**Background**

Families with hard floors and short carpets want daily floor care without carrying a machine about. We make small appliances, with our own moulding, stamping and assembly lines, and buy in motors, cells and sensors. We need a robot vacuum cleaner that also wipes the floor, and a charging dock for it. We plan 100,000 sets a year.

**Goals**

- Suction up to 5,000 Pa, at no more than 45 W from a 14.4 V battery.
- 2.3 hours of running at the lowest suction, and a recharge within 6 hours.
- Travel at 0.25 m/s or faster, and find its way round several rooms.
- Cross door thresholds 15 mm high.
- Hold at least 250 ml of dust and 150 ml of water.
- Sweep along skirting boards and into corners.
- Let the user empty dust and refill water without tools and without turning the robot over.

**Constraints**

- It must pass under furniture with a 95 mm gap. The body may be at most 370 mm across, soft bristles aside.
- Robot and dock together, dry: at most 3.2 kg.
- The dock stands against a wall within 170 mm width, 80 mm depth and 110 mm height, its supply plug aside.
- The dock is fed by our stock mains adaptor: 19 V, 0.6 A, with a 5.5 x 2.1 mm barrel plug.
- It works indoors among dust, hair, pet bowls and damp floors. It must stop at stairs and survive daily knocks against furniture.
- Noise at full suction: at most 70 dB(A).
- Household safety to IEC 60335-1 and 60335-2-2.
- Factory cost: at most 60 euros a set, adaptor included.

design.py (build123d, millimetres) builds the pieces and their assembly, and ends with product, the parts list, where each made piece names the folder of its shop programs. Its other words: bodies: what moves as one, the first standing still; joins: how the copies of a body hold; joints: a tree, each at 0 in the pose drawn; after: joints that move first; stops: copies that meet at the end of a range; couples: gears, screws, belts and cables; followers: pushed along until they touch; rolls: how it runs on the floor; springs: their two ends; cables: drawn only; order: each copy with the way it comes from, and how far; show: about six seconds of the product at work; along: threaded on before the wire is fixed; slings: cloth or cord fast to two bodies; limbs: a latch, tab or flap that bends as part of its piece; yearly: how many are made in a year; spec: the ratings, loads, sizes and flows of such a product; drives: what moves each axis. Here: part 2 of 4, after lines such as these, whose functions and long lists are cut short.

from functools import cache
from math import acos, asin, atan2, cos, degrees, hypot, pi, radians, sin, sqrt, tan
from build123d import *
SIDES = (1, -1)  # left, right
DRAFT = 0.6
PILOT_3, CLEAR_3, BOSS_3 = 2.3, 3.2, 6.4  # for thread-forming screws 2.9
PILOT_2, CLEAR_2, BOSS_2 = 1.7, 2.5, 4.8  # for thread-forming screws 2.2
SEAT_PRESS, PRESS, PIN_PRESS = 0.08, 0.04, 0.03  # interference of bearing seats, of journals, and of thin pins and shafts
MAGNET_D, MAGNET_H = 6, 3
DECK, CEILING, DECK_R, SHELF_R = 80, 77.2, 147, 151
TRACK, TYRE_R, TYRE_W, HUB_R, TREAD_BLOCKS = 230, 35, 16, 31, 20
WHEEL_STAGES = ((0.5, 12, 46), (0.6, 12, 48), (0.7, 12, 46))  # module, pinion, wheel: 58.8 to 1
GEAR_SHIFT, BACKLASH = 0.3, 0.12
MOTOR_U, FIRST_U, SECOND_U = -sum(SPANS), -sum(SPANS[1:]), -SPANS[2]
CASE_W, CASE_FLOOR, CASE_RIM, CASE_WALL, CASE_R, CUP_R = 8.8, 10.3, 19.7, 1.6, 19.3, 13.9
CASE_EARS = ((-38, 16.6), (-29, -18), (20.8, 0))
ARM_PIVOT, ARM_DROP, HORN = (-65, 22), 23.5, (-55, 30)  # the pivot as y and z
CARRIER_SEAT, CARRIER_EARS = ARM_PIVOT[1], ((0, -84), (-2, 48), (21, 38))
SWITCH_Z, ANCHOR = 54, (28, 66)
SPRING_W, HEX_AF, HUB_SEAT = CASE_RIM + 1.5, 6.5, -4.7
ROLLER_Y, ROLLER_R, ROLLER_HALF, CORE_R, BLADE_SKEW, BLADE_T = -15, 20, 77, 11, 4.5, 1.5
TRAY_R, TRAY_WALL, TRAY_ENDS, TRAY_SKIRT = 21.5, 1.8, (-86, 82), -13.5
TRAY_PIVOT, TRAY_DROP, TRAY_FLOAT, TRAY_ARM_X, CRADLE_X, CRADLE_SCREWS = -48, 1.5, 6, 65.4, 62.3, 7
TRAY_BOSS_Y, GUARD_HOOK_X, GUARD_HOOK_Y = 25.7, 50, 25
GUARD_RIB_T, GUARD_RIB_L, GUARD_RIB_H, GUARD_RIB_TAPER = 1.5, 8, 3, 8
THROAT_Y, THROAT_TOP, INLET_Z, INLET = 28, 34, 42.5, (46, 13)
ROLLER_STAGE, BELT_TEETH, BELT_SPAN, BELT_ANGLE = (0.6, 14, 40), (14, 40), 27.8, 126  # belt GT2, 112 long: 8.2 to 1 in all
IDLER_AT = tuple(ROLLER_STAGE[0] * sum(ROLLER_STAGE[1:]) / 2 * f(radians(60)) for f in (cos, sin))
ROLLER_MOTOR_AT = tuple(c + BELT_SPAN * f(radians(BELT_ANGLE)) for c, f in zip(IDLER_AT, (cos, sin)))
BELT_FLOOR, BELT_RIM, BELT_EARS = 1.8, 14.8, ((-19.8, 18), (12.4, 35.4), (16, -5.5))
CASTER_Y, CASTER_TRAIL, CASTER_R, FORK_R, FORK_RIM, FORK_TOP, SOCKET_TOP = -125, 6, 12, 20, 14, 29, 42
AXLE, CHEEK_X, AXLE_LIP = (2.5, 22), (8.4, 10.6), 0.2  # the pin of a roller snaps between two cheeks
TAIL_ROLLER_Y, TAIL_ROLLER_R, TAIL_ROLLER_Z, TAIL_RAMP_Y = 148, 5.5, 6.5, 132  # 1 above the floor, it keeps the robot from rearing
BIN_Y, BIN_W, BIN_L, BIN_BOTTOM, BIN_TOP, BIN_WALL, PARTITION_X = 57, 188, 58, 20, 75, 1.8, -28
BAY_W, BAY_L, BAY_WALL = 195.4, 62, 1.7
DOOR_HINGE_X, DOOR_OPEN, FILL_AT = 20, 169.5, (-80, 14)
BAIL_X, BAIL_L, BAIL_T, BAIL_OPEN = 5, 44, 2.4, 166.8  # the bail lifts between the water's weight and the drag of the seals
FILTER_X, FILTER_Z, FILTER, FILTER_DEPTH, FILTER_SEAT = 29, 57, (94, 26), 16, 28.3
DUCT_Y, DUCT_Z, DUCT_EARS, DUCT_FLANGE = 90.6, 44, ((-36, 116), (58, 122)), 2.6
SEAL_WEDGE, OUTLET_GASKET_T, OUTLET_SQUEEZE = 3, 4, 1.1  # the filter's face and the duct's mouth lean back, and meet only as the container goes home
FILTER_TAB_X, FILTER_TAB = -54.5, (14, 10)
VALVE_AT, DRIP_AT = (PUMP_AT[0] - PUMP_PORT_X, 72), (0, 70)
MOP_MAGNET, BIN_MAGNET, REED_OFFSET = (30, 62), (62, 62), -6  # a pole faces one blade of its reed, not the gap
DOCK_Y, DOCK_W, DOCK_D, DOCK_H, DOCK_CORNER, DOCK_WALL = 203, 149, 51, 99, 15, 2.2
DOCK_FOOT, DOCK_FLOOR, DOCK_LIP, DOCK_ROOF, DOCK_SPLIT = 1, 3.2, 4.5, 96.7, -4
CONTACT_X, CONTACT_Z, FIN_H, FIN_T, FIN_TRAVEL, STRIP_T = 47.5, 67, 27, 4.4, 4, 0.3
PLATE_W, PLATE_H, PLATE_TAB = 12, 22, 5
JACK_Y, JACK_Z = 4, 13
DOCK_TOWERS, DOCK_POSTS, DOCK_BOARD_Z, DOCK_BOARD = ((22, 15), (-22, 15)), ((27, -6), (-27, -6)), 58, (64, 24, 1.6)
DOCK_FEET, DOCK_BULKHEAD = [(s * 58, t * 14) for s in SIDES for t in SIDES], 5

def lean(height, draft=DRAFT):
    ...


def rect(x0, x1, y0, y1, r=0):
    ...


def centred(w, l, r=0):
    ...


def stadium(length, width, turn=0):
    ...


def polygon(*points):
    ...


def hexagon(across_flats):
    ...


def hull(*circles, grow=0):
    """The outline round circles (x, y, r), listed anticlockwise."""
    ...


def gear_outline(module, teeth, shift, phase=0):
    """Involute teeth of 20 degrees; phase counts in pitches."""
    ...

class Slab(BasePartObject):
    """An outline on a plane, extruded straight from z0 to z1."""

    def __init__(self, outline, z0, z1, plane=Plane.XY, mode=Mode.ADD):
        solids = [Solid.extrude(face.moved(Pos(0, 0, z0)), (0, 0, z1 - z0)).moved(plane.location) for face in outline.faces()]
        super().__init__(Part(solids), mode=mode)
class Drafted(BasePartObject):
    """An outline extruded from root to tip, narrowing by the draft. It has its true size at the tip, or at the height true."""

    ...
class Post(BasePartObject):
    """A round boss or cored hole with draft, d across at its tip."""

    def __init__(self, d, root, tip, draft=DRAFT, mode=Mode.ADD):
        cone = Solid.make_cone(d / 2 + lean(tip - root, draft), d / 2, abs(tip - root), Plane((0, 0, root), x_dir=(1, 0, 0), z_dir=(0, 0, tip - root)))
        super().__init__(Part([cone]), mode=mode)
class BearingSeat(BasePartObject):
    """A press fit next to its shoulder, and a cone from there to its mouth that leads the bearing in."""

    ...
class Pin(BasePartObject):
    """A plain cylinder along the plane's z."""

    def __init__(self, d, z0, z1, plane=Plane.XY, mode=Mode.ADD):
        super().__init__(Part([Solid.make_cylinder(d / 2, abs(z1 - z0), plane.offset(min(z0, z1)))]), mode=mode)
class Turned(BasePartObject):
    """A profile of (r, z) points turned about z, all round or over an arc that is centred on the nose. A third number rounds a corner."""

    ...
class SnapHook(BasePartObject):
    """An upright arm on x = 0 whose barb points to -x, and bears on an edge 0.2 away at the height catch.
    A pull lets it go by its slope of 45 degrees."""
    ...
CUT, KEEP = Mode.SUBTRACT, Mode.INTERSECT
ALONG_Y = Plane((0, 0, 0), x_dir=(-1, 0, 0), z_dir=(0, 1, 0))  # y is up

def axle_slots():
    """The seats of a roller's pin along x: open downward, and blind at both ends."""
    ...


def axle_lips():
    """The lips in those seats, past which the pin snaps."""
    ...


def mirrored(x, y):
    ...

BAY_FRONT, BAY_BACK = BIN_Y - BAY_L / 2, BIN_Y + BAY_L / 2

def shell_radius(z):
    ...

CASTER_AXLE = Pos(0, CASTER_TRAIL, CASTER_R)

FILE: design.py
@cache
def fork_blank():
    """A round cup that fills the well, with two cheeks for the roller's pin; their slopes ride over a threshold's edge."""
    foot = CASTER_R - 3.5
    with BuildPart() as fork:
        Turned((0, FORK_TOP), (FORK_R - 2.5, FORK_TOP), (FORK_R - 0.2, FORK_TOP - 2.5), (FORK_R, FORK_RIM), (FORK_R - 1.7, FORK_RIM), (FORK_R - 1.9, FORK_TOP - 3.2),
               (FORK_R - 3.2, FORK_TOP - 1.8), (13, FORK_TOP - 1.8), (12, FORK_TOP - 2.6), (0, FORK_TOP - 2.6))
        with BuildPart():
            for s in SIDES:
                Drafted(rect(s * CHEEK_X[0], s * CHEEK_X[1], -FORK_R, FORK_R), FORK_TOP - 1, foot)
                Drafted(rect(s * (CHEEK_X[1] - 1), s * (AXLE[1] / 2 + 1.2), CASTER_TRAIL - 2.6, CASTER_TRAIL + 2.6), FORK_TOP - 1, foot)
            Turned((0, foot), (FORK_R - 1.2, foot), (FORK_R - 1.2, FORK_TOP - 3), (FORK_R - 3, FORK_TOP - 1), (0, FORK_TOP - 1), mode=KEEP)
            Slab(polygon((-FORK_R, FORK_TOP), (-FORK_R, FORK_RIM), (-14, FORK_RIM), (1, foot), (11, foot), (14, FORK_RIM), (FORK_R, FORK_RIM), (FORK_R, FORK_TOP)),
                 -FORK_R, FORK_R, Plane.YZ, mode=KEEP)
        Post(8, FORK_TOP - 1, FORK_TOP + 1.5)
        Post(8, FORK_TOP - 1, 2 * CASTER_R + 0.2)
        Pin(4 - PRESS, 2 * CASTER_R, SOCKET_TOP, mode=CUT)
        add(CASTER_AXLE * axle_slots(), mode=CUT)
    return fork.part


def make_caster_fork():
    """Its roller pulls out by hand with its pin, to be freed of hair."""
    with BuildPart() as fork:
        add([fork_blank(), CASTER_AXLE * axle_lips()])
    return fork.part


def make_tail_roller():
    half, bore = CHEEK_X[0] - 0.4, AXLE[0] / 2 + 0.1
    with BuildPart() as roller:
        Turned((bore, 0), (TAIL_ROLLER_R, 0), (TAIL_ROLLER_R - 0.2, half - 1), (TAIL_ROLLER_R - 0.6, half - 0.4), (TAIL_ROLLER_R - 1.4, half - 0.4), (TAIL_ROLLER_R - 1.5, 0.8),
               (2.7, 0.8), (2.6, half), (bore + 0.08, half))
        mirror(about=Plane.XY)
    return roller.part


def make_caster_roller():
    with BuildPart() as roller:
        with BuildSketch(Plane.XZ):
            with BuildLine():
                Polyline((CASTER_R - 2.6, 7.6), (CASTER_R - 3.5, 7.6), (CASTER_R - 3.6, 1), (3.4, 1), (3.2, 8), (1.35, 8), (1.35, 0), (CASTER_R, 0))
                TangentArc((CASTER_R, 0), (CASTER_R - 2.6, 7.6), tangent=(0, 1))
            make_face()
        revolve()
        mirror(about=Plane.XY)
    return roller.part


STEM_L, STEM_GROOVE = 21, SOCKET_TOP + 0.2 - 2 * CASTER_R - 0.4  # from its foot


def make_caster_stem():
    with BuildPart() as stem:  # groove for an E-clip DIN 6799 3.2
        Turned((0, 0), (1.7, 0), (2, 0.4), (2, STEM_GROOVE), (1.6, STEM_GROOVE), (1.6, STEM_GROOVE + 0.65), (2, STEM_GROOVE + 0.65), (2, STEM_L - 0.4), (1.7, STEM_L), (0, STEM_L))
    return stem.part


# ---------------------------------------------------------------- dock

def dock_plan(inset=0):
    return centred(DOCK_W - 2 * inset, DOCK_D - 2 * inset, DOCK_CORNER - inset)


def dock_front_room(grow):
    """The part of the dock's wall that is dark; its upper corners on the sides are round."""
    with BuildSketch() as side:
        add(rect(-DOCK_D, DOCK_SPLIT + grow, 0, DOCK_ROOF))
        fillet(side.vertices().group_by(Axis.Y)[-1].sort_by(Axis.X)[-1], 5)
    with BuildPart() as room:
        Slab(side.sketch, -DOCK_W, DOCK_W, Plane.YZ)
        with BuildPart(mode=KEEP):
            Drafted(rect(-DOCK_W, DOCK_W, -DOCK_D, DOCK_SPLIT + grow), 0, DOCK_H, true=0)
    return room.part


def dock_tongue(grow, z0, z1):
    """The tongue on the front's upper and lower edge, or grown, its groove."""
    inset = lean(z0 - DOCK_LIP)
    with BuildSketch() as plan:
        add(dock_plan(inset + 1.15 - grow))
        add([dock_plan(inset + DOCK_WALL + grow), rect(-DOCK_W, DOCK_W, DOCK_SPLIT - 7 + grow, DOCK_D)], mode=CUT)
    with BuildPart() as tongue:
        Slab(plan.sketch, z0, z1)
    return tongue.part


def fin_slots():
    with BuildPart() as slots:
        with Locations(*((s * CONTACT_X, 0, CONTACT_Z) for s in SIDES)):
            Slab(centred(FIN_T + 0.5, FIN_H + 0.6, 0.6), -DOCK_D / 2 - 1, -DOCK_D / 2 + 4, ALONG_Y)
    return slots.part


@cache
def dock_front_blank():
    with BuildPart() as front:
        Drafted(dock_plan(), DOCK_LIP, DOCK_ROOF, true=DOCK_LIP)
        Drafted(dock_plan(DOCK_WALL), 0, DOCK_H, true=DOCK_LIP, mode=CUT)
        add(dock_front_room(-0.1), mode=KEEP)
        add([dock_tongue(0, DOCK_LIP, DOCK_LIP - 1.2), dock_tongue(0, DOCK_ROOF, DOCK_ROOF + 1.1)])
    return front.part


def make_dock_front():
    with BuildPart() as front:
        add(dock_front_blank())
        add(fin_slots(), mode=CUT)
    return front.part


def jack_hole():
    with BuildPart() as hole:
        with Locations((0, JACK_Y, JACK_Z)):
            Pin(10, DOCK_W / 2 - DOCK_WALL - 1, DOCK_W / 2 + 1, Plane.YZ)
    return hole.part


@cache
def dock_shell_blank():
    with BuildPart() as shell:
        Drafted(dock_plan(), DOCK_LIP, DOCK_H, true=DOCK_LIP)
        fillet(shell.edges().group_by(Axis.Z)[-1], 1.2)
        Drafted(dock_plan(DOCK_WALL), 0, DOCK_ROOF, true=DOCK_LIP, mode=CUT)
        add([dock_front_room(0), dock_tongue(0.1, DOCK_ROOF, DOCK_ROOF + 1.2)], mode=CUT)
        with Locations(*DOCK_TOWERS):
            Post(BOSS_3, DOCK_ROOF, DOCK_ROOF - 12)
            Pin(PILOT_3, DOCK_ROOF - 12, DOCK_ROOF, mode=CUT)
        for s in SIDES:  # ribs that close the guides of the fins, and the vanes that part the beams
            Drafted(rect(s * CONTACT_X - 0.6, s * CONTACT_X + 0.6, DOCK_BULKHEAD - 0.4, DOCK_BULKHEAD + 8), DOCK_ROOF, CONTACT_Z + FIN_T / 2 + 0.2)
            Drafted(rect(s * 7 - 0.55, s * 7 + 0.55, -DOCK_D / 2 + 4, -8), DOCK_ROOF, DOCK_BOARD_Z + DOCK_BOARD[2] + 0.5)
    return shell.part


def make_dock_shell():
    with BuildPart() as shell:
        add(dock_shell_blank())
        add(jack_hole(), mode=CUT)
    return shell.part


SOCKET_X = DOCK_W / 2 - DOCK_WALL - 0.5


def make_dock_base():
    """Only its lip is seen."""
    top = DOCK_ROOF - 12
    with BuildPart() as base:
        Drafted(dock_plan(), DOCK_LIP, DOCK_FOOT, true=DOCK_LIP)
        Slab(dock_plan(DOCK_WALL + 1.4), DOCK_FLOOR, DOCK_LIP, mode=CUT)
        add(dock_tongue(0.1, DOCK_LIP, DOCK_LIP - 1.3), mode=CUT)
        for s in SIDES:
            Drafted(rect(s * 34, s * (CONTACT_X + 8), DOCK_BULKHEAD - 0.65, DOCK_BULKHEAD + 0.65), DOCK_FLOOR, CONTACT_Z + 6)
            Drafted(rect(s * (CONTACT_X + 6.8), s * (CONTACT_X + 8), DOCK_BULKHEAD, DOCK_BULKHEAD + 14), DOCK_FLOOR, CONTACT_Z - 6)
            Drafted(rect(s * CONTACT_X - FIN_T / 2 - 0.15, s * CONTACT_X + FIN_T / 2 + 0.15, 0, 2 * DOCK_BULKHEAD), CONTACT_Z + 7, CONTACT_Z - FIN_T / 2 - 0.1, mode=CUT)
        Drafted(rect(SOCKET_X - 15.4, SOCKET_X - 1.5, JACK_Y - 5.9, JACK_Y + 5.9), DOCK_FLOOR, JACK_Z)
        Drafted(rect(SOCKET_X - 14, SOCKET_X, JACK_Y - 4.5, JACK_Y + 4.5), JACK_Z + 1, JACK_Z - 6.5, mode=CUT)
        with Locations(*DOCK_TOWERS):
            Post(10.4, DOCK_FLOOR, top + 1.5)
            Post(7, DOCK_FOOT, top - 2.5, mode=CUT)
            Pin(CLEAR_3, top - 3, top, mode=CUT)
            Pin(BOSS_3 + 0.4, top, top + 2, mode=CUT)
        with Locations(*DOCK_POSTS):
            Post(BOSS_3 + 0.6, DOCK_FLOOR, DOCK_BOARD_Z)
            Pin(PILOT_3, DOCK_BOARD_Z - 9, DOCK_BOARD_Z, mode=CUT)
            Post(4, DOCK_FOOT, DOCK_BOARD_Z - 10.5, mode=CUT)
    return base.part


FIN_NOSE_Y = sqrt((shell_radius(CONTACT_Z - PLATE_H / 2 + 1) + STRIP_T + FIN_T / 2 + 0.08) ** 2 - CONTACT_X ** 2) - FIN_T / 2
FIN_OUT = DOCK_Y - DOCK_D / 2 + lean(CONTACT_Z + FIN_H / 2 - DOCK_LIP) + DOCK_WALL - FIN_NOSE_Y  # from its nose to its flange
FIN_STEM = DOCK_Y + DOCK_D / 2 - lean(CONTACT_Z - DOCK_LIP) - DOCK_WALL - FIN_TRAVEL - FIN_NOSE_Y
CLIP_H, CLIP_R, CLIP_LEG, CLIP_PINCH, CLIP_HOLE_X, CLIP_HOLE, FIN_FLANGE = 24, 1.65, 9, 0.08, 5.5, 3, 4


def clip_plan(gap):
    """What lies inside the clip: x runs back from the contact."""
    with BuildSketch() as plan:
        add(rect(STRIP_T, FIN_OUT + FIN_FLANGE + 1, -gap / 2, gap / 2))
        fillet(plan.vertices().group_by(Axis.X)[0], CLIP_R)
    return plan.sketch


def make_contact_fin():
    """A sprung plunger, lying on its side: x runs back from the contact, y up. The clip lies flush in its sides, over two barbs."""
    core, end = FIN_T - 2 * STRIP_T, FIN_OUT + FIN_FLANGE
    with BuildPart() as fin:
        Slab(rect(CLIP_LEG + 0.3, FIN_OUT + 1, -FIN_H / 2 + 0.8, FIN_H / 2 - FIN_T / 2), -FIN_T / 2, FIN_T / 2)
        with Locations((0, FIN_H / 2 - FIN_T / 2)):
            Pin(FIN_T, CLIP_LEG + 0.3, FIN_OUT + 1, Plane.YZ)
        Slab(rect(FIN_OUT, end, -FIN_H / 2 + 0.8, FIN_H / 2 + 2.5), -FIN_T / 2, FIN_T / 2)
        Slab(rect(0, end, -CLIP_H / 2 - 0.2, CLIP_H / 2 + 0.2), -FIN_T, -core / 2, mode=CUT)
        Slab(clip_plan(core) & rect(0, CLIP_LEG + 1, -FIN_T, FIN_T), -CLIP_H / 2 - 0.2, CLIP_H / 2 + 0.2, Plane.XZ)
        with BuildPart():
            with Locations((CLIP_HOLE_X, 0)):
                Pin(CLIP_HOLE - 0.15, -core / 2 - 0.5, core / 2 + 0.5)
                Slab(polygon((-2, core / 2 - 0.1), (-2, 0.1 - core / 2), (2, -core / 2 - 0.8), (2, core / 2 + 0.8)), -2, 2, Plane.XZ, mode=KEEP)
        Pin(core - 0.1, FIN_OUT, FIN_STEM, Plane.YZ)
    return fin.part


def make_dock_contact():
    """A bronze clip that wraps the fin's round nose and snaps over its barbs; its long leg leads into the dock."""
    gap = FIN_T - 2 * STRIP_T - CLIP_PINCH
    with BuildSketch() as section:
        add(rect(0, 2 * FIN_OUT, -gap / 2 - STRIP_T, gap / 2 + STRIP_T, CLIP_R + STRIP_T))
        add([clip_plan(gap), rect(CLIP_LEG, 3 * FIN_OUT, 0, FIN_T), rect(FIN_OUT + FIN_FLANGE, 3 * FIN_OUT, -FIN_T, 0)], mode=CUT)
    with BuildPart() as clip:
        Slab(section.sketch, -CLIP_H / 2, CLIP_H / 2, Plane.XZ)
        with Locations((CLIP_HOLE_X, 0)):
            Pin(CLIP_HOLE, -FIN_T, FIN_T, mode=CUT)
    return clip.part


# ---------------------------------------------------------------- wheel modules

PIVOT_UV = (ARM_PIVOT[0], ARM_PIVOT[1] - TYRE_R)
CASE_CIRCLES = ((MOTOR_U, 0, 13.3), (SECOND_U, 0, 17.6), (0, 0, CASE_R), (SECOND_U, 0, 17.6))
LOW_PLANE, HIGH_PLANE = (CASE_FLOOR + 0.5, 15.3), (15.7, CASE_RIM - 0.5)  # the two planes in which the gears lie
BEARING_W = CASE_FLOOR - 5
WHEEL_MOTOR_SCREWS = [(MOTOR_U, s * 8.5) for s in SIDES]
TUBE_END, PIN_FOOT, GATE_R = -14.2, 7.4, 2.3


def gate_relief(face, way):
    """A ring groove round a gear's pin, in which the mark of the gear's gate runs free."""
    with BuildPart() as groove:
        Pin(2 * GATE_R + 1.4, face, face + way * 0.4)
        Pin(2 * GATE_R - 1.4, face, face + way * 0.4, mode=CUT)
    return groove.part


def case_outline():
    with BuildSketch() as outline:
        add(hull(*CASE_CIRCLES))
        with Locations(*CASE_EARS):
            Circle(2.8)
    return outline.sketch


def make_left_gear_case():
    """The suspension arm: a tray for the gears, a cup for the motor and a tube for the pivot shaft."""
    with BuildPart() as case:
        Drafted(hull(*CASE_CIRCLES), CASE_W, CASE_RIM, true=CASE_W)
        with Locations(*CASE_EARS):
            Post(5.4, CASE_W, CASE_RIM)
        Drafted(hull(*CASE_CIRCLES, grow=-CASE_WALL - 0.1), CASE_RIM, CASE_FLOOR, mode=CUT)
        Post(19.4, CASE_W, BEARING_W - 1.2)
        with Locations((MOTOR_U, 0)):
            Post(2 * CUP_R - 0.3, CASE_W, -7)
        with Locations(PIVOT_UV):
            Post(6.4, CASE_W, TUBE_END)
        with BuildPart():
            with Locations(Location((*PIVOT_UV, 0), degrees(atan2(-PIVOT_UV[1], MOTOR_U - PIVOT_UV[0])))):
                Drafted(rect(1.5, 5, -1.7, 1.7), CASE_W, -6.5)
        with Locations((FIRST_U, 0), (SECOND_U, 0)):
            Post(4.8, CASE_W, PIN_FOOT - 1.2)
        with BuildPart(mode=CUT):
            with Locations((MOTOR_U, 0)):
                Post(24.6, -7, CASE_W)
                Pin(8.2, CASE_W, CASE_FLOOR)
            with Locations(*WHEEL_MOTOR_SCREWS):
                Pin(3.3, CASE_W, CASE_FLOOR)
            with Locations((FIRST_U, 0), (SECOND_U, 0)):
                Pin(2 - PIN_PRESS, PIN_FOOT, CASE_FLOOR)
            with Locations((SECOND_U, 0)):
                add(gate_relief(CASE_FLOOR, -1))
            BearingSeat(16, BEARING_W, CASE_FLOOR, Mode.ADD)  # bearing 688
            Pin(13.6, 0, CASE_FLOOR)
            with Locations(PIVOT_UV):
                for mouth in (TUBE_END, CASE_W):
                    Post(3.1, mouth, (TUBE_END + CASE_W) / 2)
            with Locations(*CASE_EARS):
                Post(PILOT_2 - 0.1, CASE_RIM, CASE_W + 1.6)
    return case.part


def make_right_gear_case():
    return mirror(make_left_gear_case(), Plane.XY)


def make_left_gear_cover():
    """Closes the case with an overlapping lip, and carries the horn for the spring."""
    top = CASE_RIM + CASE_WALL
    with BuildPart() as cover:
        Slab(case_outline(), CASE_RIM, top)
        Slab(hull((HORN[0] + 3, 6, 7), (*HORN, 4)), CASE_RIM, CASE_RIM + 2.6)
        with BuildPart():
            Slab(hull(*CASE_CIRCLES, grow=-CASE_WALL - 0.15), CASE_RIM - 0.9, CASE_RIM)
            Slab(hull(*CASE_CIRCLES, grow=-CASE_WALL - 1.2), CASE_RIM - 1, CASE_RIM, mode=CUT)
            Slab(rect(SECOND_U - 13, SECOND_U + 13, -20, 20), CASE_RIM - 1, CASE_RIM, mode=CUT)
        with Locations((FIRST_U, 0), (SECOND_U, 0)):
            Post(5.6, CASE_RIM, CASE_RIM + 3.2)
            Pin(2.05, CASE_RIM, CASE_RIM + 2, mode=CUT)
        with Locations((FIRST_U, 0)):
            add(gate_relief(CASE_RIM, 1), mode=CUT)
        Post(12.4, CASE_RIM, CASE_RIM + 5.6)
        BearingSeat(9, CASE_RIM + 4, CASE_RIM)  # bearing 684
        Pin(7.2, CASE_RIM, CASE_RIM + 4.5, mode=CUT)
        with Locations(*CASE_EARS, HORN):
            Pin(CLEAR_2, CASE_RIM, CASE_RIM + 3, mode=CUT)
    return cover.part


def make_right_gear_cover():
    return mirror(make_left_gear_cover(), Plane.XY)


def make_motor_pinion():
    module, teeth, _ = WHEEL_STAGES[0]
    with BuildPart() as pinion:
        Slab(gear_outline(module, teeth, GEAR_SHIFT), LOW_PLANE[0], LOW_PLANE[1] + 0.2)
        Pin(2 - PIN_PRESS, 0, CASE_RIM, mode=CUT)  # the knurl of the motor's shaft bites in it
    return pinion.part


def root_radius(module, teeth, shift=-GEAR_SHIFT):
    return module * (teeth / 2 - 1.25 + shift)


def make_first_gear():
    (module, _, teeth), (next_module, pinion, _) = WHEEL_STAGES[:2]
    with BuildPart() as gear:
        Slab(gear_outline(module, teeth, -GEAR_SHIFT, 0.5), LOW_PLANE[0] + 0.2, LOW_PLANE[1] - 0.3)
        Pin(2 * root_radius(module, teeth) - 3, CASE_FLOOR, LOW_PLANE[1] - 2.1, mode=CUT)
        Pin(5, CASE_FLOOR + 0.2, LOW_PLANE[1] - 1)
        Slab(gear_outline(next_module, pinion, GEAR_SHIFT), LOW_PLANE[1] - 0.3, CASE_RIM - 0.2)
        Pin(2.15, CASE_FLOOR, CASE_RIM, mode=CUT)
    return gear.part


def make_second_gear():
    (module, _, teeth), (next_module, pinion, _) = WHEEL_STAGES[1:]
    with BuildPart() as gear:
        Slab(gear_outline(module, teeth, -GEAR_SHIFT, 0.5), *HIGH_PLANE)
        Pin(2 * root_radius(module, teeth) - 3.4, HIGH_PLANE[0] + 1.8, CASE_RIM, mode=CUT)
        Pin(5, HIGH_PLANE[0], CASE_RIM - 0.2)
        Slab(gear_outline(next_module, pinion, GEAR_SHIFT), CASE_FLOOR + 0.2, HIGH_PLANE[0])
        Pin(2.15, CASE_FLOOR, CASE_RIM, mode=CUT)
    return gear.part


def make_output_gear():
    """With its shaft: a hexagon for the hub, and a journal for each bearing."""
    module, _, teeth = WHEEL_STAGES[2]
    with BuildPart() as gear:
        Slab(gear_outline(module, teeth, -GEAR_SHIFT, 0.5), *LOW_PLANE)
        Pin(2 * root_radius(module, teeth) - 4, LOW_PLANE[0] + 2, CASE_RIM, mode=CUT)
        Pin(10, CASE_FLOOR, LOW_PLANE[0])
        Pin(8 + PRESS, BEARING_W, CASE_FLOOR)
        Drafted(hexagon(HEX_AF), BEARING_W, HUB_SEAT + 2.2, true=BEARING_W)
        Post(5.5, LOW_PLANE[0], CASE_RIM - 0.15)
        Pin(4 + PRESS, LOW_PLANE[1], CASE_RIM + 3.8)
        Post(PILOT_3 - 0.35, HUB_SEAT + 2.2, CASE_RIM - 2, mode=CUT)
    return gear.part


HUB_CROWN = 0.15  # the rim is fuller in the middle, for draft, and keys the tyre


def make_wheel_hub():
    half, web = TYRE_W / 2, HUB_SEAT + 2
    with BuildPart() as hub:
        Turned((CLEAR_3 / 2, HUB_SEAT), (HUB_R - 2.2, HUB_SEAT), (HUB_R - 2, -half), (HUB_R - HUB_CROWN, -half), (HUB_R, 0), (HUB_R - HUB_CROWN, half),
               (HUB_R - 1.9, half), (HUB_R - 2.1, web), (5.4, web), (5.25, BEARING_W), (CLEAR_3 / 2, BEARING_W))
        with PolarLocations(0, 6, 30):
            Drafted(rect(4.6, HUB_R - 1.5, -0.6, 0.6), web, 3)
        Drafted(hexagon(HEX_AF - PRESS), BEARING_W, web, true=BEARING_W, mode=CUT)  # the screw draws it onto the shaft's taper
    return hub.part


def tread_outline(phase):
    with BuildSketch() as tread:
        Circle(TYRE_R)
        with PolarLocations(TYRE_R, TREAD_BLOCKS, 360 / TREAD_BLOCKS * phase):
            Rectangle(3.6, 3.8, mode=CUT)
    return tread.sketch


def make_tyre():
    """Two rows of staggered blocks, moulded over the hub."""
    half = TYRE_W / 2
    with BuildPart() as tyre:
        Drafted(tread_outline(0.25), 0, half, true=0, draft=1)
        Drafted(tread_outline(0.75), 0, -half, true=0, draft=1)
        Turned((0, -half), (HUB_R - HUB_CROWN, -half), (HUB_R, 0), (HUB_R - HUB_CROWN, half), (0, half), mode=CUT)
    return tyre.part


def hood_side(inset):
    back, top = 43 - inset, 74 - inset
    with BuildSketch() as side:
        Polygon((-85, 0), (back + 5, 0), (back + 5, top - 25), (back - 17, top), (-22 + inset / 3, top), (-45 + inset / 3, SWITCH_Z - inset), (-85, SWITCH_Z - inset), align=None)
        fillet([v for v in side.vertices() if v.Y > top - 1], 14 - inset)
    return side.sketch


@cache
def carrier_blank():
    """The hood over wheel and arm, with the lugs of the pivot. Its origin is on the floor under the wheel."""
    seat, pivot_y, roof = CARRIER_SEAT, ARM_PIVOT[0], TYRE_R + CASE_R + 1
    with BuildPart() as carrier:
        Drafted(rect(-13.2, 11.7, -79, 43.2), seat, CEILING, true=seat)
        Slab(hood_side(0), -20, 20, Plane.YZ, mode=KEEP)
        Drafted(rect(9, 29.7, -8, 33.2), seat, roof + 1.9, true=seat)
        with BuildPart(mode=CUT):
            Drafted(rect(-11.2, 9.7, -77, 41.2), seat - 1, CEILING, true=seat)
            Slab(hood_side(2), -20, 20, Plane.YZ, mode=KEEP)
            Drafted(rect(0, 27.7, -9, 31.2), seat - 1, roof, true=seat)
            Slab(arch(18.5, -11).moved(Pos(-51, 31.2)), -15, -9, Plane.YZ)  # lets the motor through
        Drafted(rect(8.4, 14, -77.05, -8.2), CEILING, seat - 1, mode=CUT)
        Slab(rect(CASE_W + 2, CASE_RIM, -1, 1), roof, TYRE_R + CASE_R)  # upper stop of the arm
        with BuildPart():  # lugs of the pivot, on a bar across the front
            for x0, x1 in ((TUBE_END - 3.7, TUBE_END - 0.4), (CASE_W + 0.4, CASE_W + 3.7)):
                Drafted(rect(x0, x1, -80, pivot_y + 5), seat, seat + 12, true=seat)
                Drafted(rect(x0, x1, -80, pivot_y + 5), seat, seat - 5, true=seat)
            with BuildSketch(Plane.YZ):
                add(polygon((-79, seat), (pivot_y - 4, seat), (pivot_y - 0.5, seat + 3.9), (-78.8, seat + 11)))
                with Locations(ARM_PIVOT):
                    Circle(4)
            extrude(amount=20, both=True, mode=KEEP)
            Drafted(rect(TUBE_END - 3.7, CASE_W + 3.7, -80.6, -77.2), seat, seat + 11, true=seat)
            Drafted(rect(TUBE_END - 1, -12, -78, -70.5), seat, seat + 6, true=seat)
        with BuildPart():  # ribs that bridge the motor's notches
            for x in (-11.2, 7):
                Drafted(rect(x - 0.7, x + 0.7, -78, -31), SWITCH_Z - 1, SWITCH_Z + 12)
            Slab(polygon((-78, SWITCH_Z - 1), (-43.5, SWITCH_Z - 1), (-32, SWITCH_Z + 11), (-50, SWITCH_Z + 8), (-66, SWITCH_Z + 5.5), (-77.8, SWITCH_Z + 1)), -20, 20, Plane.YZ, mode=KEEP)
        with BuildPart():  # ears, pocket of the drop switch, anchor of the spring
            for (x, y), way in zip(CARRIER_EARS, SIDES[:1] + SIDES[1:] * 2):
                Slab(hull((x, y, 4), (x, y + way * 2, 4)) & rect(x - 5, x + 5, y - way * 3.7, y + way * 5.8), seat, seat + 2.5)
            with Locations((0, MOTOR_U)):
                Drafted(centred(8.5, 15.5), SWITCH_Z - 1, SWITCH_Z + 5)
            Drafted(rect(SPRING_W - 1.3, SPRING_W + 1.3, ANCHOR[0] - 4, ANCHOR[0] + 4), roof + 1, ANCHOR[1] + 3.5)
            for y in (-6.5, 16):  # two fingers keep the looms off the spring
                Drafted(rect(SPRING_W - 5.1, SPRING_W - 3.8, y, y + 5), roof + 1, CEILING - 1)
        with BuildPart(mode=CUT):
            with Locations(*CARRIER_EARS):
                Pin(CLEAR_3, seat, seat + 3)
            with Locations((0, MOTOR_U)):
                Drafted(centred(5.9, 12.9), SWITCH_Z + 6, SWITCH_Z)
                Pin(3.4, SWITCH_Z - 3, SWITCH_Z + 1)
    return carrier.part


def carrier_side_holes():
    """The holes for the pivot shaft and the spring's hook, from the inner and from the outer side."""
    pivot, anchor = Plane.YZ.shift_origin((0, *ARM_PIVOT)), Plane.YZ.shift_origin((0, *ANCHOR))
    with BuildPart() as holes:
        Pin(3 - PIN_PRESS, TUBE_END - 5, TUBE_END + 0.2, pivot)
        Pin(3 - PIN_PRESS, CASE_W - 0.2, CASE_W + 5, pivot)
        Pin(2.4, SPRING_W - 2, SPRING_W + 3, anchor)
    return holes.part


def make_left_wheel_carrier():
    with BuildPart() as carrier:
        add(carrier_blank())
        add(carrier_side_holes(), mode=CUT)
    return carrier.part


def make_right_wheel_carrier():
    return mirror(make_left_wheel_carrier(), Plane.YZ)


# ---------------------------------------------------------------- roller module

TRAY_OUT = TRAY_R + TRAY_WALL
INLET_V = INLET_Z - ROLLER_R
CAP_R, CAP_L = 8, 7.6


def arch(radius, bottom):
    """A half round over two legs that spread by the draft."""
    slope = radians(DRAFT)
    foot = radius / cos(slope) + lean(bottom)
    with BuildSketch() as outline:
        with BuildLine():
            top = CenterArc((0, 0), radius, DRAFT, 180 - 2 * DRAFT)
            Polyline(top @ 1, (-foot, bottom), (foot, bottom), top @ 0)
        make_face()
    return outline.sketch

@cache
def tray_blank():
    """The floating hood round the roller, with its throat and its two arms."""
    x0, x1 = TRAY_ENDS
    with BuildPart() as tray:
        Drafted(rect(x0, x1, -TRAY_OUT - 1, TRAY_OUT + 1), 0, TRAY_OUT + 1, true=0)
        Pin(2 * TRAY_OUT, x0 - 1, x1 + 1, Plane.YZ, mode=KEEP)
        Drafted(rect(x0, x1, -TRAY_OUT, TRAY_OUT), 0, TRAY_SKIRT, true=0)
        throat = rect(-INLET[0] / 2 - 5, INLET[0] / 2 + 5, -4, THROAT_Y, 2)
        Drafted(throat, 0, THROAT_TOP, true=0)
        Drafted(throat, 0, TRAY_SKIRT, true=0)
        with BuildPart():  # an arm with its trunnion, and the ledges for the guard's hooks
            Slab(stadium(36, 8).moved(Pos(TRAY_PIVOT + 14, 0)), TRAY_ARM_X - 1, TRAY_ARM_X + 5, Plane.YZ)
            with BuildPart(mode=KEEP):
                for tip in (5, -5):
                    Drafted(rect(TRAY_ARM_X, TRAY_ARM_X + 3.8, TRAY_PIVOT - 12, -TRAY_R), 0, tip, true=0)
            Pin(5, CRADLE_X - 2.5, TRAY_ARM_X + 1, Plane.YZ.shift_origin((0, TRAY_PIVOT, 0)))
            for s in SIDES:
                Slab(rect(GUARD_HOOK_X - 6, GUARD_HOOK_X + 6, s * TRAY_R, s * (GUARD_HOOK_Y - 0.2)), -2.5, 0)
            mirror(about=Plane.YZ)
        with Locations((0, TRAY_BOSS_Y), (0, -TRAY_BOSS_Y)):
            Pin(5.4, x1 - 8, x1, Plane.YZ)
        with BuildPart(mode=CUT):
            Slab(arch(TRAY_R - 0.1, TRAY_SKIRT - 1), x0, x1, Plane.YZ)
            Drafted(rect(x0 + 1.9, x1 - 1.9, -30, 30), TRAY_SKIRT - 1, TRAY_OUT, true=0, mode=KEEP)
            Drafted(rect(-INLET[0] / 2 - 3, INLET[0] / 2 + 3, -2, THROAT_Y - 2), TRAY_SKIRT - 1, THROAT_TOP - 2, true=0)
            Slab(arch(CAP_R + 0.1, TRAY_SKIRT - 1), x0 - 1, x0 + 4, Plane.YZ)
            Slab(arch(9.9, TRAY_SKIRT - 1), x1 - 4, x1 + 1, Plane.YZ)
    return tray.part


def tray_side_holes():
    with BuildPart() as holes:
        with Locations((0, 0, INLET_V)):
            Slab(centred(*INLET, 3), THROAT_Y - 3, THROAT_Y + 1, ALONG_Y)
        with Locations((0, TRAY_BOSS_Y), (0, -TRAY_BOSS_Y)):
            Pin(PILOT_2, TRAY_ENDS[1] - 6.2, TRAY_ENDS[1] + 1, Plane.YZ)
    return holes.part


def make_roller_tray():
    with BuildPart() as tray:
        add(tray_blank())
        add(tray_side_holes(), mode=CUT)
    return tray.part


def make_pivot_cap():
    with BuildPart() as cap:
        Slab(stadium(2 * CRADLE_SCREWS + 5.2, 5.2, 90), 0, 1.8)
        with BuildPart():
            Pin(8.8, -2.7, 2.7, Plane.YZ)
            Drafted(centred(5, 10), 0, 5, true=0, mode=KEEP)
        Pin(5.3, -3, 3, Plane.YZ, mode=CUT)
        with Locations((0, CRADLE_SCREWS), (0, -CRADLE_SCREWS)):
            Pin(CLEAR_2, 0, 2, mode=CUT)
    return cap.part


LIP_Y = 16


def make_roller_guard():
    """Its origin is in the middle of its upper face."""
    with BuildPart() as guard:
        Slab(rect(TRAY_ENDS[0] - 2, TRAY_ENDS[1] - 0.3, -GUARD_HOOK_Y - 3, THROAT_Y + 0.5, 2), -2, 0)
        chamfer(guard.edges().group_by(Axis.Z)[0], 1)
        Slab(rect(-ROLLER_HALF - 0.6, ROLLER_HALF + 0.6, -LIP_Y, LIP_Y + BLADE_T), -2, 0, mode=CUT)
        Drafted(rect(TRAY_ENDS[0] - 1.9, TRAY_ENDS[0] - 0.4, -9, 9), 0, 7)  # keeps the end cap in
        for x in (TRAY_ENDS[0] + 2, TRAY_ENDS[1] - 4):  # a tapered rib in each corner of the tray locates it
            for s in SIDES:
                Drafted(rect(x, x + GUARD_RIB_T, s * (TRAY_R - GUARD_RIB_L), s * (TRAY_R - 0.1)), 0, GUARD_RIB_H, true=0, draft=GUARD_RIB_TAPER)
        with Locations(*(Location((s * GUARD_HOOK_X, t * GUARD_HOOK_Y, 0), t * 90) for s in SIDES for t in SIDES)):
            Drafted(rect(-1.8, 0.2, -5, 5), -2, 0, mode=CUT)
            SnapHook(0, -TRAY_SKIRT, 8, 0.7)
    return guard.part


def make_guard_lip():
    with BuildPart() as lip:
        Slab(centred(2 * ROLLER_HALF, ROLLER_R + TRAY_SKIRT - 0.4), 0, BLADE_T)
    return lip.part


BELT_CIRCLES = ((0, 0, 15), (*IDLER_AT, 16), (*ROLLER_MOTOR_AT, 12.9))
ROLLER_MOTOR_SCREWS = [(ROLLER_MOTOR_AT[0] + s * 8, ROLLER_MOTOR_AT[1]) for s in SIDES]
BELT_PLANE = (8.8, 14.3)


def make_belt_case():
    """On the tray's left end: x runs back from the roller's axis, y up and z outward."""
    with BuildPart() as case:
        Drafted(hull(*BELT_CIRCLES), 0, BELT_RIM, true=0)
        with Locations(*BELT_EARS):
            Post(5.2, 0, BELT_RIM)
        Slab(stadium(2 * TRAY_BOSS_Y + 6, 6), 0, BELT_FLOOR)
        Drafted(hull(*BELT_CIRCLES, grow=-1.75), BELT_RIM, BELT_FLOOR, mode=CUT)
        Post(19.4, 0, BELT_FLOOR - 6.2)
        with BuildPart(mode=CUT):
            BearingSeat(16, BELT_FLOOR - 5, BELT_FLOOR, Mode.ADD)  # bearing 688
            Pin(13.6, -9, BELT_FLOOR)
            with Locations(IDLER_AT):
                Pin(2 - PIN_PRESS, 0, BELT_FLOOR)
                add(gate_relief(BELT_FLOOR, -1))
            for places, d in (([ROLLER_MOTOR_AT], 10.2), (ROLLER_MOTOR_SCREWS, 2.7)):  # the motor slides to set the belt
                with Locations(*places):
                    Slab(stadium(d + 0.6, d, BELT_ANGLE), 0, BELT_FLOOR)
            with Locations(*mirrored(TRAY_BOSS_Y, 0)):
                Pin(2.7, 0, BELT_FLOOR)
            with Locations(*BELT_EARS):
                Post(PILOT_2 - 0.1, BELT_RIM, BELT_FLOOR)
    return case.part


def make_belt_cover():
    with BuildPart() as cover:
        Slab(hull(*BELT_CIRCLES, grow=-0.15), BELT_RIM, BELT_RIM + 1.6)
        with Locations(*BELT_EARS):
            Pin(5.2, BELT_RIM, BELT_RIM + 1.6)
            Pin(CLEAR_2, BELT_RIM, BELT_RIM + 2, mode=CUT)
        with Locations(IDLER_AT):
            Pin(5, BELT_RIM, BELT_RIM + 2.8)
            Pin(2.05, BELT_RIM, BELT_RIM + 1.6, mode=CUT)
        Post(4.6, BELT_RIM, BELT_FLOOR + 2.8)  # keeps the roller gear and its bearing in their seat
        Post(1.8, BELT_RIM + 1.6, BELT_FLOOR + 6, mode=CUT)
    return cover.part


def pulley_radius(teeth):
    return teeth / pi - 0.25  # GT2: the pitch line lies in the belt


def pulley_outline(teeth):
    """GT2 grooves: a round root 0.78 deep, and flanks that open to 1.4 between rounded tips."""
    radius = pulley_radius(teeth)
    with BuildSketch() as outline:
        Circle(radius)
        with PolarLocations(radius, teeth, 180 / teeth):
            add(hull((-0.2, 0, 0.58), (1, 0, 1)), mode=CUT)
        fillet([v for v in outline.vertices() if hypot(v.X, v.Y) > radius - 0.01 and abs(v.Y) > 0.01], 0.15)
    return outline.sketch


def make_motor_pulley():
    with BuildPart() as pulley:
        Slab(pulley_outline(BELT_TEETH[0]), *BELT_PLANE)
        Pin(2 * pulley_radius(BELT_TEETH[0]) + 2.2, BELT_PLANE[0] - 1, BELT_PLANE[0])
        Pin(2.3 - PIN_PRESS, 0, BELT_RIM, mode=CUT)  # the knurl of the motor's shaft bites in it
    return pulley.part


def make_idler_pulley():
    """The large pulley and the pinion in one."""
    module, pinion, _ = ROLLER_STAGE
    radius = pulley_radius(BELT_TEETH[1])
    with BuildPart() as pulley:
        Slab(pulley_outline(BELT_TEETH[1]), *BELT_PLANE)
        Pin(2 * radius + 1.8, BELT_PLANE[0] - 1, BELT_PLANE[0])
        Post(2 * radius - 4.6, BELT_RIM, BELT_PLANE[0] + 0.8, mode=CUT)
        Post(5, BELT_PLANE[0], BELT_RIM - 0.2)
        Slab(gear_outline(module, pinion, GEAR_SHIFT), BELT_FLOOR + 0.2, BELT_PLANE[0] - 1)
        Pin(2.15, 0, BELT_RIM, mode=CUT)
    return pulley.part


def make_roller_gear():
    """Its shaft ends in the hexagon that drives the roller."""
    module, _, teeth = ROLLER_STAGE
    with BuildPart() as gear:
        Slab(gear_outline(module, teeth, -GEAR_SHIFT, 0.5), BELT_FLOOR + 0.5, BELT_PLANE[0] - 1.5)
        Pin(2 * root_radius(module, teeth) - 3.6, BELT_FLOOR + 2.5, BELT_RIM, mode=CUT)
        Pin(10, BELT_FLOOR, BELT_FLOOR + 1)
        Pin(8 + PRESS, BELT_FLOOR - 6.4, BELT_FLOOR)
        Drafted(hexagon(HEX_AF), BELT_FLOOR - 6.4, BELT_FLOOR - 12.4, true=BELT_FLOOR - 6.4)
        Post(3, BELT_FLOOR + 3, BELT_FLOOR - 10.5, mode=CUT)
    return gear.part


SKEW = [Rot(180 * k, 0, 0) * Rot(0, 0, BLADE_SKEW) for k in range(2)]
BORE_R, BRISTLE_TWIST, TUFTS = CORE_R - 2, -56, 25


@cache
def core_blank():
    """The roller's tube, along x, with a slanting channel for each blade."""
    with BuildPart() as core:
        with Locations(*SKEW):
            Drafted(centred(2 * ROLLER_HALF + 6, BLADE_T + 2.2), 0, CORE_R + 3)
        Pin(2 * CORE_R + 4, -ROLLER_HALF + 2, ROLLER_HALF - 2, Plane.YZ, mode=KEEP)
        with Locations(*SKEW):
            Slab(centred(2 * ROLLER_HALF + 6, BLADE_T + 0.1), 0, CORE_R + 4, mode=CUT)
        Pin(2 * CORE_R, -ROLLER_HALF, ROLLER_HALF, Plane.YZ)
    return core.part


def core_bores():
    """The long bore from the bearing end, and the cored hexagon socket of the driven end."""
    with BuildPart() as bores:
        Post(2 * BORE_R + 0.4, ROLLER_HALF, ROLLER_HALF - 7.5)
        Post(11, ROLLER_HALF - 7.5, ROLLER_HALF, mode=CUT)
        Drafted(hexagon(HEX_AF + 0.2), ROLLER_HALF, ROLLER_HALF - 7.5)
        Turned((0, -ROLLER_HALF), (BORE_R, -ROLLER_HALF), (BORE_R - lean(2 * ROLLER_HALF - 11), ROLLER_HALF - 11), (0, ROLLER_HALF - 9))
    return bores.part.moved(Plane.YZ.location)


def make_roller_core():
    with BuildPart() as core:
        add(core_blank())
        add(core_bores(), mode=CUT)
    return core.part


def make_roller_blade():
    """Flat rubber; its edges are arcs, so that set aslant they follow the core and the floor."""
    half = ROLLER_HALF - 3

    def edge(radius, margin):
        rise = [sqrt(radius ** 2 - max(abs(x) * sin(radians(BLADE_SKEW)) + margin, 0) ** 2) for x in (-half, 0, half)]
        return ThreePointArc(*zip((-half, 0, half), rise))

    with BuildPart() as blade:
        with BuildSketch():
            with BuildLine():
                root, tip = edge(CORE_R + 0.05, -BLADE_T / 2), edge(ROLLER_R - 0.02, BLADE_T / 2)
                Line(root @ 0, tip @ 0)
                Line(root @ 1, tip @ 1)
            make_face()
        extrude(amount=BLADE_T / 2, both=True)
    return blade.part


def make_bristle_row():
    """A spiral strip brush, along z."""
    length = 2 * ROLLER_HALF - 4
    with BuildSketch() as section:
        Circle(CORE_R + 1.6)
        Circle(CORE_R, mode=CUT)
        add(rect(0, 2 * CORE_R, -2.2, 2.2), mode=KEEP)
    with BuildPart() as row:
        add(Solid.extrude_linear_with_rotation(section.face().moved(Location((0, 0, -length / 2), -BRISTLE_TWIST / 2)), (0, 0, 0), (0, 0, length), BRISTLE_TWIST))
        shares = [(k + 0.5) / TUFTS - 0.5 for k in range(TUFTS)]
        with Locations(*(Location((0, 0, length * t), BRISTLE_TWIST * t) * Plane.YZ.location for t in shares)):
            Post(2.4, ROLLER_R - 0.15, CORE_R + 0.8, draft=8)
    return row.part


def make_roller_plug():
    """Closes the bore, and carries the stub for the end cap's bearing. It stands on the core's end."""
    with BuildPart() as plug:
        Turned((0, -6.3), (1.7, -6.3), (2 + PRESS / 2, -6), (2 + PRESS / 2, -2.4), (2.7, -2.4), (2.7, -1.9), (3.9, -1.9), (3.9, -1.2), (CORE_R, -1.2), (CORE_R, 0), (BORE_R - 0.04, 0), (BORE_R - 0.04 - lean(6), 6), (BORE_R - 0.5, 6.4),
               (BORE_R - 1.7, 6.4), (BORE_R - 1.8, 0.8), (0, 0.8))
    return plug.part


def make_end_cap():
    """Lies in the arch of the tray's right end; z runs along the roller from the cap's outer face."""
    with BuildPart() as cap:
        Drafted(arch(CAP_R, TRAY_SKIRT), 0, CAP_L - 1, true=0)
        with BuildPart(mode=CUT):
            Drafted(rect(-6.2, 6.2, TRAY_SKIRT + 1.7, -3), CAP_L, 1.6)
            Post(12.4, 0, CAP_L, mode=CUT)
        BearingSeat(9, CAP_L - 5, CAP_L - 1)  # bearing 684
        Pin(7.2, 1.6, CAP_L, mode=CUT)
    return cap.part


def make_felt_washer():
    with BuildPart() as washer:
        Pin(15, 0, 0.5)
        Pin(8.1, 0, 0.5, mode=CUT)
    return washer.part


BELLOWS_WALL, BELLOWS_FOLD = 0.65, 4
BELLOWS_L = BAY_FRONT - BAY_WALL - lean(CEILING - INLET_Z) - ROLLER_Y - THROAT_Y + lean(INLET_V)  # from the tray to the bay's wall
BIN_FRONT = BIN_Y - BIN_L / 2 + lean(BIN_TOP - INLET_Z)
BELLOWS_LIP = BIN_FRONT - ROLLER_Y - THROAT_Y + lean(INLET_V) + 0.5  # the container squeezes it


def bellows_body(wall, past=0):
    """Two deep folds; wall is measured square to their flanks."""
    cuff, crest = 2.1, 0.3
    flank = (BELLOWS_L - 2 * cuff - 3 * crest) / 4
    grow = wall * hypot(BELLOWS_FOLD, flank) / flank
    back = (grow - wall) * flank / BELLOWS_FOLD
    folds = [(cuff + k * (flank + crest) - t * crest, BELLOWS_FOLD * (k % 2) + grow) for k in (1, 2, 3) for t in (1, 0)]
    with BuildPart() as body:
        for z, out in ((-past, wall), (cuff - back, wall), *folds, (BELLOWS_L - cuff + back, wall), (BELLOWS_LIP + past, wall)):
            with BuildSketch(Plane.XY.offset(z)):
                RectangleRounded(INLET[0] + 2 * out, INLET[1] + 2 * out, 3 + out)
        loft(ruled=True)
    return body.part


def make_bellows():
    """A thin sleeve of 30 Shore A, about 0.7 N a mm at the roller. It joins the floating throat to the bay, and its lip seals on the container."""
    with BuildPart() as bellows:
        add(bellows_body(BELLOWS_WALL))
        Slab(centred(INLET[0] + 7, INLET[1] + 7, 5), 0, 1)
        Slab(centred(INLET[0] + 20, INLET[1] + 20, 4), BELLOWS_L - 1, BELLOWS_L)
        add(bellows_body(0, 1), mode=CUT)
    return bellows.part


# ---------------------------------------------------------------- container, filters, duct and mop

COVER_TOP, HINGE_Z = BIN_TOP + 1.8, BIN_TOP + 2.8
FLANGE_X, FLANGE_Y = BIN_W / 2 + 1.2, BIN_L / 2 + 1.2
CATCH_Z, CATCH_W, CATCH_DEPTH, CATCH_UNDERCUT, CATCH_TAB = BIN_TOP - 14, 14, 1.1, 10, 9
VALVE_IN_BIN = (VALVE_AT[0], VALVE_AT[1] - BIN_Y)
BIN_MAGNET_AT = (BIN_MAGNET[0], BIN_MAGNET[1] - BIN_Y)
SEAL_W, SEAL_T = 2.4, 2
DOOR_Z, DOOR_T = BIN_TOP + 0.75 * SEAL_T, 2  # the door squeezes its gasket on the rim by a quarter
KNUCKLES = (15.8, 20.8, 21.1, 26)  # along the door's hinge: its lugs, then those of the tank top
BAIL_EYES = (16, 21.5, 21.8, 26)  # along the bail's hinge: the lugs of the tank top, then the bail's eyes
DOOR_STOPS = [(FLANGE_X + 0.8, s * 12) for s in SIDES]


def water_room(inset=0):
    return rect(-BIN_W / 2 + BIN_WALL + inset, PARTITION_X - inset, -BIN_L / 2 + BIN_WALL + inset, BIN_L / 2 - BIN_WALL - inset, 3 - inset)


def dust_room(inset=0):
    return rect(PARTITION_X + 1.6 + inset, BIN_W / 2 - BIN_WALL - inset, -BIN_L / 2 + BIN_WALL + inset, BIN_L / 2 - BIN_WALL - inset, 3 - inset)


def seal_plan(inset=0):
    """The outline of the door's gasket: on the container's rim, and along the hinge on a shelf of the tank top."""
    x, y = FLANGE_X - 0.5 - inset, FLANGE_Y - 0.5 - inset
    with BuildSketch() as plan:
        add(rect(DOOR_HINGE_X + 3.2 + inset, x, -y, y))
        fillet(plan.vertices().group_by(Axis.X)[-1], max(5.5 - inset, 0.5))
    return plan.sketch


def catch_face(x):
    """The height of the ledge under which the door's catch hooks; it rises toward the wall, so that the gasket's push draws the catch in."""
    return CATCH_Z + (FLANGE_X - x) * tan(radians(CATCH_UNDERCUT))


@cache
def container_blank():
    """Water on the right, dust on the left."""
    with BuildPart() as tub:
        Drafted(centred(BIN_W, BIN_L, 4.8), BIN_TOP, BIN_BOTTOM, true=BIN_TOP)
        chamfer(tub.edges().group_by(Axis.Z)[0], 1)
        Slab(centred(2 * FLANGE_X, 2 * FLANGE_Y, 6), BIN_TOP - 1.6, BIN_TOP)
        with Locations(*DOOR_STOPS):
            Slab(centred(2, 3), BIN_TOP - 1.6, BIN_TOP)
        with BuildPart():
            Drafted(rect(BIN_W / 2 - 1, FLANGE_X, -CATCH_W / 2 - 1, CATCH_W / 2 + 1), BIN_TOP, CATCH_Z - 1, true=BIN_TOP)
            Slab(polygon(*((x, catch_face(x)) for x in (FLANGE_X - 3, FLANGE_X + 1)), (FLANGE_X + 1, BIN_TOP), (FLANGE_X - 3, BIN_TOP)), -CATCH_W, CATCH_W, Plane.XZ, mode=KEEP)
        for room in (water_room(), dust_room()):
            Drafted(room, BIN_TOP, BIN_BOTTOM + BIN_WALL, true=BIN_TOP, mode=CUT)
        with Locations(VALVE_IN_BIN):
            Pin(8, BIN_BOTTOM, BIN_BOTTOM + 2, mode=CUT)
        with Locations(BIN_MAGNET_AT):
            Post(9, BIN_BOTTOM + 1, BIN_BOTTOM + MAGNET_H + 1.6)
            Pin(MAGNET_D + 0.1, BIN_BOTTOM, BIN_BOTTOM + MAGNET_H, mode=CUT)
    return tub.part


def container_windows():
    with BuildPart() as windows:
        with Locations((0, 0, INLET_Z)):
            Slab(centred(INLET[0] - 2, INLET[1] - 1, 3), -BIN_L / 2 - 1, -BIN_L / 2 + 3, ALONG_Y)
        with Locations((FILTER_X, 0, FILTER_Z)):
            Slab(centred(*FILTER, 2), BIN_L / 2 - 3, BIN_L / 2 + 1, ALONG_Y)
            Slab(centred(FILTER[0] + 5.6, FILTER[1] + 5.6, 4.8), FILTER_SEAT, BIN_L / 2 + 1, ALONG_Y)
    return windows.part


def make_container():
    with BuildPart() as tub:
        add(container_blank())
        add(container_windows(), mode=CUT)
    return tub.part


DOOR_AXIS, BAIL_AXIS = (ALONG_Y.shift_origin((x, 0, HINGE_Z)) for x in (DOOR_HINGE_X, BAIL_X))
PIN_SEAT, PIN_EYE = 1.5 - PIN_PRESS, 1.65


def hinge_holes(d, start, axis):
    with BuildPart() as holes:
        for s in SIDES:
            Pin(d, s * start, s * (FLANGE_Y + 1), axis)
    return holes.part


def knuckles(y0, y1, axis):
    with BuildPart() as pair:
        for s in SIDES:
            Pin(4, s * y0, s * y1, axis)
    return pair.part


@cache
def tank_top_blank():
    """Hot-plate welded on rim and partition, and located by its lips. It has the fill hole, a dish for a finger under the bail, and the lugs of bail and door."""
    plan, edge, below = centred(2 * FLANGE_X, 2 * FLANGE_Y, 6), DOOR_HINGE_X - 2.3, BIN_TOP - 1.6
    with BuildPart() as top:
        Slab(plan & rect(-BIN_W, DOOR_HINGE_X + 2, -BIN_L, BIN_L), BIN_TOP, COVER_TOP)
        Slab(rect(edge, BIN_W, -KNUCKLES[2], KNUCKLES[2]), BIN_TOP, COVER_TOP, mode=CUT)
        Slab(water_room(0.25) - water_room(1.45), below, BIN_TOP)
        Slab((dust_room(0.25) - dust_room(1.45)) & rect(-BIN_W, edge, -BIN_L, BIN_L), below, BIN_TOP)
        Slab(dust_room(0.25) & rect(edge - 1.6, DOOR_HINGE_X + SEAL_W + 3.8, -BIN_L, BIN_L), below, BIN_TOP)
        for s in SIDES:
            Slab(rect(BAIL_X - 3.6, BAIL_X + 3.6, s * (BAIL_EYES[1] - 1), s * (BIN_L / 2 - BIN_WALL - 0.25)), BIN_TOP - 0.8, BIN_TOP)
            Slab(rect(BAIL_X - 2.4, BAIL_X + 2.4, s * BAIL_EYES[1], s * (BAIL_EYES[3] + 0.4)), HINGE_Z - 2.2, COVER_TOP, mode=CUT)
            for x, y0, y1 in ((DOOR_HINGE_X, *KNUCKLES[2:]), (BAIL_X, *BAIL_EYES[:2])):
                Slab(rect(x - 2, x + 2, s * y0, s * y1), BIN_TOP, HINGE_Z)
        add([knuckles(*KNUCKLES[2:], DOOR_AXIS), knuckles(*BAIL_EYES[:2], BAIL_AXIS)])
        with Locations((BAIL_X - BAIL_L - 8, 0)):
            Drafted(centred(27, 33, 7.5), BIN_TOP, BIN_TOP - 9, draft=2)
            Drafted(centred(24, 30, 6), COVER_TOP, BIN_TOP - 7.5, draft=2, mode=CUT)
        with Locations(FILL_AT):
            Pin(14, BIN_TOP, COVER_TOP, mode=CUT)
    return top.part


def tank_top_holes():
    return Part([*hinge_holes(PIN_SEAT, KNUCKLES[1], DOOR_AXIS).solids(), *hinge_holes(PIN_EYE, BAIL_EYES[0] - 0.3, BAIL_AXIS).solids()])


def make_tank_top():
    with BuildPart() as top:
        add(tank_top_blank())
        add(tank_top_holes(), mode=CUT)
    return top.part


@cache
def bail_blank():
    """It lies flat under the lid."""
    with BuildSketch() as plan:
        add(rect(BAIL_X - BAIL_L, BAIL_X + BAIL_L, -BAIL_EYES[3], BAIL_EYES[3], 12))
        add([rect(BAIL_X - BAIL_L + 7, BIN_W, -BAIL_EYES[2], BAIL_EYES[2], 8), rect(BAIL_X, BIN_W, -BIN_L, BIN_L)], mode=CUT)
    with BuildPart() as bail:
        Slab(plan.sketch, COVER_TOP, COVER_TOP + BAIL_T)
        add(knuckles(*BAIL_EYES[2:], BAIL_AXIS))
    return bail.part


def bail_holes():
    return hinge_holes(PIN_SEAT, BAIL_EYES[1], BAIL_AXIS)


def make_bail():
    with BuildPart() as bail:
        add(bail_blank())
        add(bail_holes(), mode=CUT)
    return bail.part


@cache
def bin_door_blank():
    top, inner, tip, end = DOOR_Z + DOOR_T, FLANGE_X + 0.1, FLANGE_X - CATCH_DEPTH - 0.15, CATCH_Z - CATCH_TAB
    root = inner + lean(DOOR_Z - CATCH_Z)
    with BuildPart() as door:
        Slab(centred(2 * FLANGE_X, 2 * FLANGE_Y, 6) & rect(DOOR_HINGE_X, BIN_W, -BIN_L, BIN_L), DOOR_Z, top)
        Slab(seal_plan(SEAL_W + 1.4) - seal_plan(SEAL_W + 2.6), DOOR_Z - 3, DOOR_Z)
        for s in SIDES:
            Slab(rect(DOOR_HINGE_X - 1, DOOR_HINGE_X + 3, s * KNUCKLES[1], s * BIN_L), DOOR_Z, top, mode=CUT)
        add(knuckles(*KNUCKLES[:2], DOOR_AXIS))
        # the catch hangs from a frame round the window that forms its barb, and ends in a tab for a finger
        Slab(rect(BIN_W / 2 - 3, root + 1.7, -CATCH_W, CATCH_W), DOOR_Z, top)
        Slab(rect(tip - 0.2, root, -CATCH_W / 2 - 0.5, CATCH_W / 2 + 0.5), DOOR_Z, top, mode=CUT)
        with Locations(*DOOR_STOPS):
            Slab(centred(1.6, 3), BIN_TOP + 0.3, DOOR_Z)
        with BuildPart():
            barb = [(x, catch_face(x) - 0.03) for x in (inner, tip)]
            Slab(polygon((root, DOOR_Z), *barb, (tip, CATCH_Z - 0.5), (inner + 0.3, CATCH_Z - 4), (inner + 0.4, end), (root + 1.4, end), (root + 1.7, DOOR_Z)), -CATCH_W, CATCH_W, Plane.XZ)
            Drafted(rect(BIN_W / 2 - 3, BAY_W, -CATCH_W / 2, CATCH_W / 2), DOOR_Z, end, true=DOOR_Z, mode=KEEP)
    return door.part


def bin_door_holes():
    return hinge_holes(PIN_EYE, KNUCKLES[0] + 0.2, DOOR_AXIS)


def make_bin_door():
    with BuildPart() as door:
        add(bin_door_blank())
        add(bin_door_holes(), mode=CUT)
    return door.part


def make_door_gasket():
    with BuildPart() as gasket:
        Slab(seal_plan() - seal_plan(SEAL_W), 0, SEAL_T)
    return gasket.part


def make_fill_plug():
    """A bead keeps it in, and a pinhole vents the tank."""
    with BuildPart() as plug:
        Turned((0.65, 0.3), (5.4, 0.3), (5.5, -4), (6.6, -4), (7.4, -2.5), (7.2, -1.9), (7.2, 0), (9, 0), (9, 1.6), (0.65, 1.6))
        Slab(rect(-3.5, 3.5, -16, -7.5, 2), 0, 1.6)
    return plug.part


def make_inlet_flap():
    with BuildPart() as flap:
        Slab(rect(-INLET[0] / 2 - 1, INLET[0] / 2 + 1, -INLET[1] / 2 - 1.5, INLET[1] / 2 + 7, 1), 0, 0.5)
    return flap.part


FRAME_WALL, BEAD_L = 1.3, 10
FRAME_FLANGE = DUCT_Y - OUTLET_GASKET_T + OUTLET_SQUEEZE - BIN_Y - FILTER_SEAT  # in the middle of its wedge
FILTER_IN = (FILTER[0] - 2 * FRAME_WALL - 0.4, FILTER[1] - 2 * FRAME_WALL - 0.4)


def filter_frame_blank():
    """z runs from its seat into the dust chamber; a grid at the far end carries the mesh."""
    with BuildPart() as frame:
        Drafted(centred(FILTER[0] - 0.2, FILTER[1] - 0.2, 2), 0, FILTER_DEPTH, true=0)
        with BuildPart() as flange:
            Slab(centred(FILTER[0] + 5, FILTER[1] + 5, 4.5), -2 * FRAME_FLANGE, 0)
            split(bisect_by=Plane.XY.offset(-FRAME_FLANGE).rotated((-SEAL_WEDGE, 0, 0)))
            chamfer(flange.faces().sort_by(Axis.Z)[0].edges(), 0.6)
        # a tab to pull it out by
        Slab(rect(FILTER_TAB_X, -FILTER[0] / 2, -FILTER_TAB[0] / 2, FILTER_TAB[0] / 2), -2, -0.8)
        Drafted(centred(1.4, FILTER_TAB[0]).moved(Pos(FILTER_TAB_X, 0)), -0.8, -FILTER_TAB[1])
        Drafted(centred(*FILTER_IN), -2 * FRAME_FLANGE, FILTER_DEPTH - 1.3, mode=CUT)
        with GridLocations(FILTER_IN[0] / 5 - 0.3, 0, 5, 1):
            Slab(centred(FILTER_IN[0] / 5 - 1.9, FILTER_IN[1] - 3, 1), 0, FILTER_DEPTH, mode=CUT)
    return frame.part


def make_filter_frame():
    """A bead on each long side snaps behind the container's wall."""
    edge = FILTER[1] / 2
    with BuildPart() as frame:
        add(filter_frame_blank())
        for s in SIDES:
            Slab(polygon(*((s * (edge + y), z) for y, z in ((-0.4, 1.1), (0.45, 1.95), (0.45, 2.3), (-0.4, 4.2)))), -BEAD_L / 2, BEAD_L / 2, Plane.YZ)
    return frame.part


def make_filter_mesh():
    with BuildPart() as mesh:
        Slab(centred(FILTER_IN[0] - 0.2, FILTER_IN[1] - 0.2, 1), 0, 0.5)
    return mesh.part


def make_foam_filter():
    with BuildPart() as foam:
        Slab(centred(*FILTER_IN, 1), 0, 5)
    return foam.part


HEPA_DEPTH = FILTER_DEPTH - 1.3 - 5.5 + 1.2
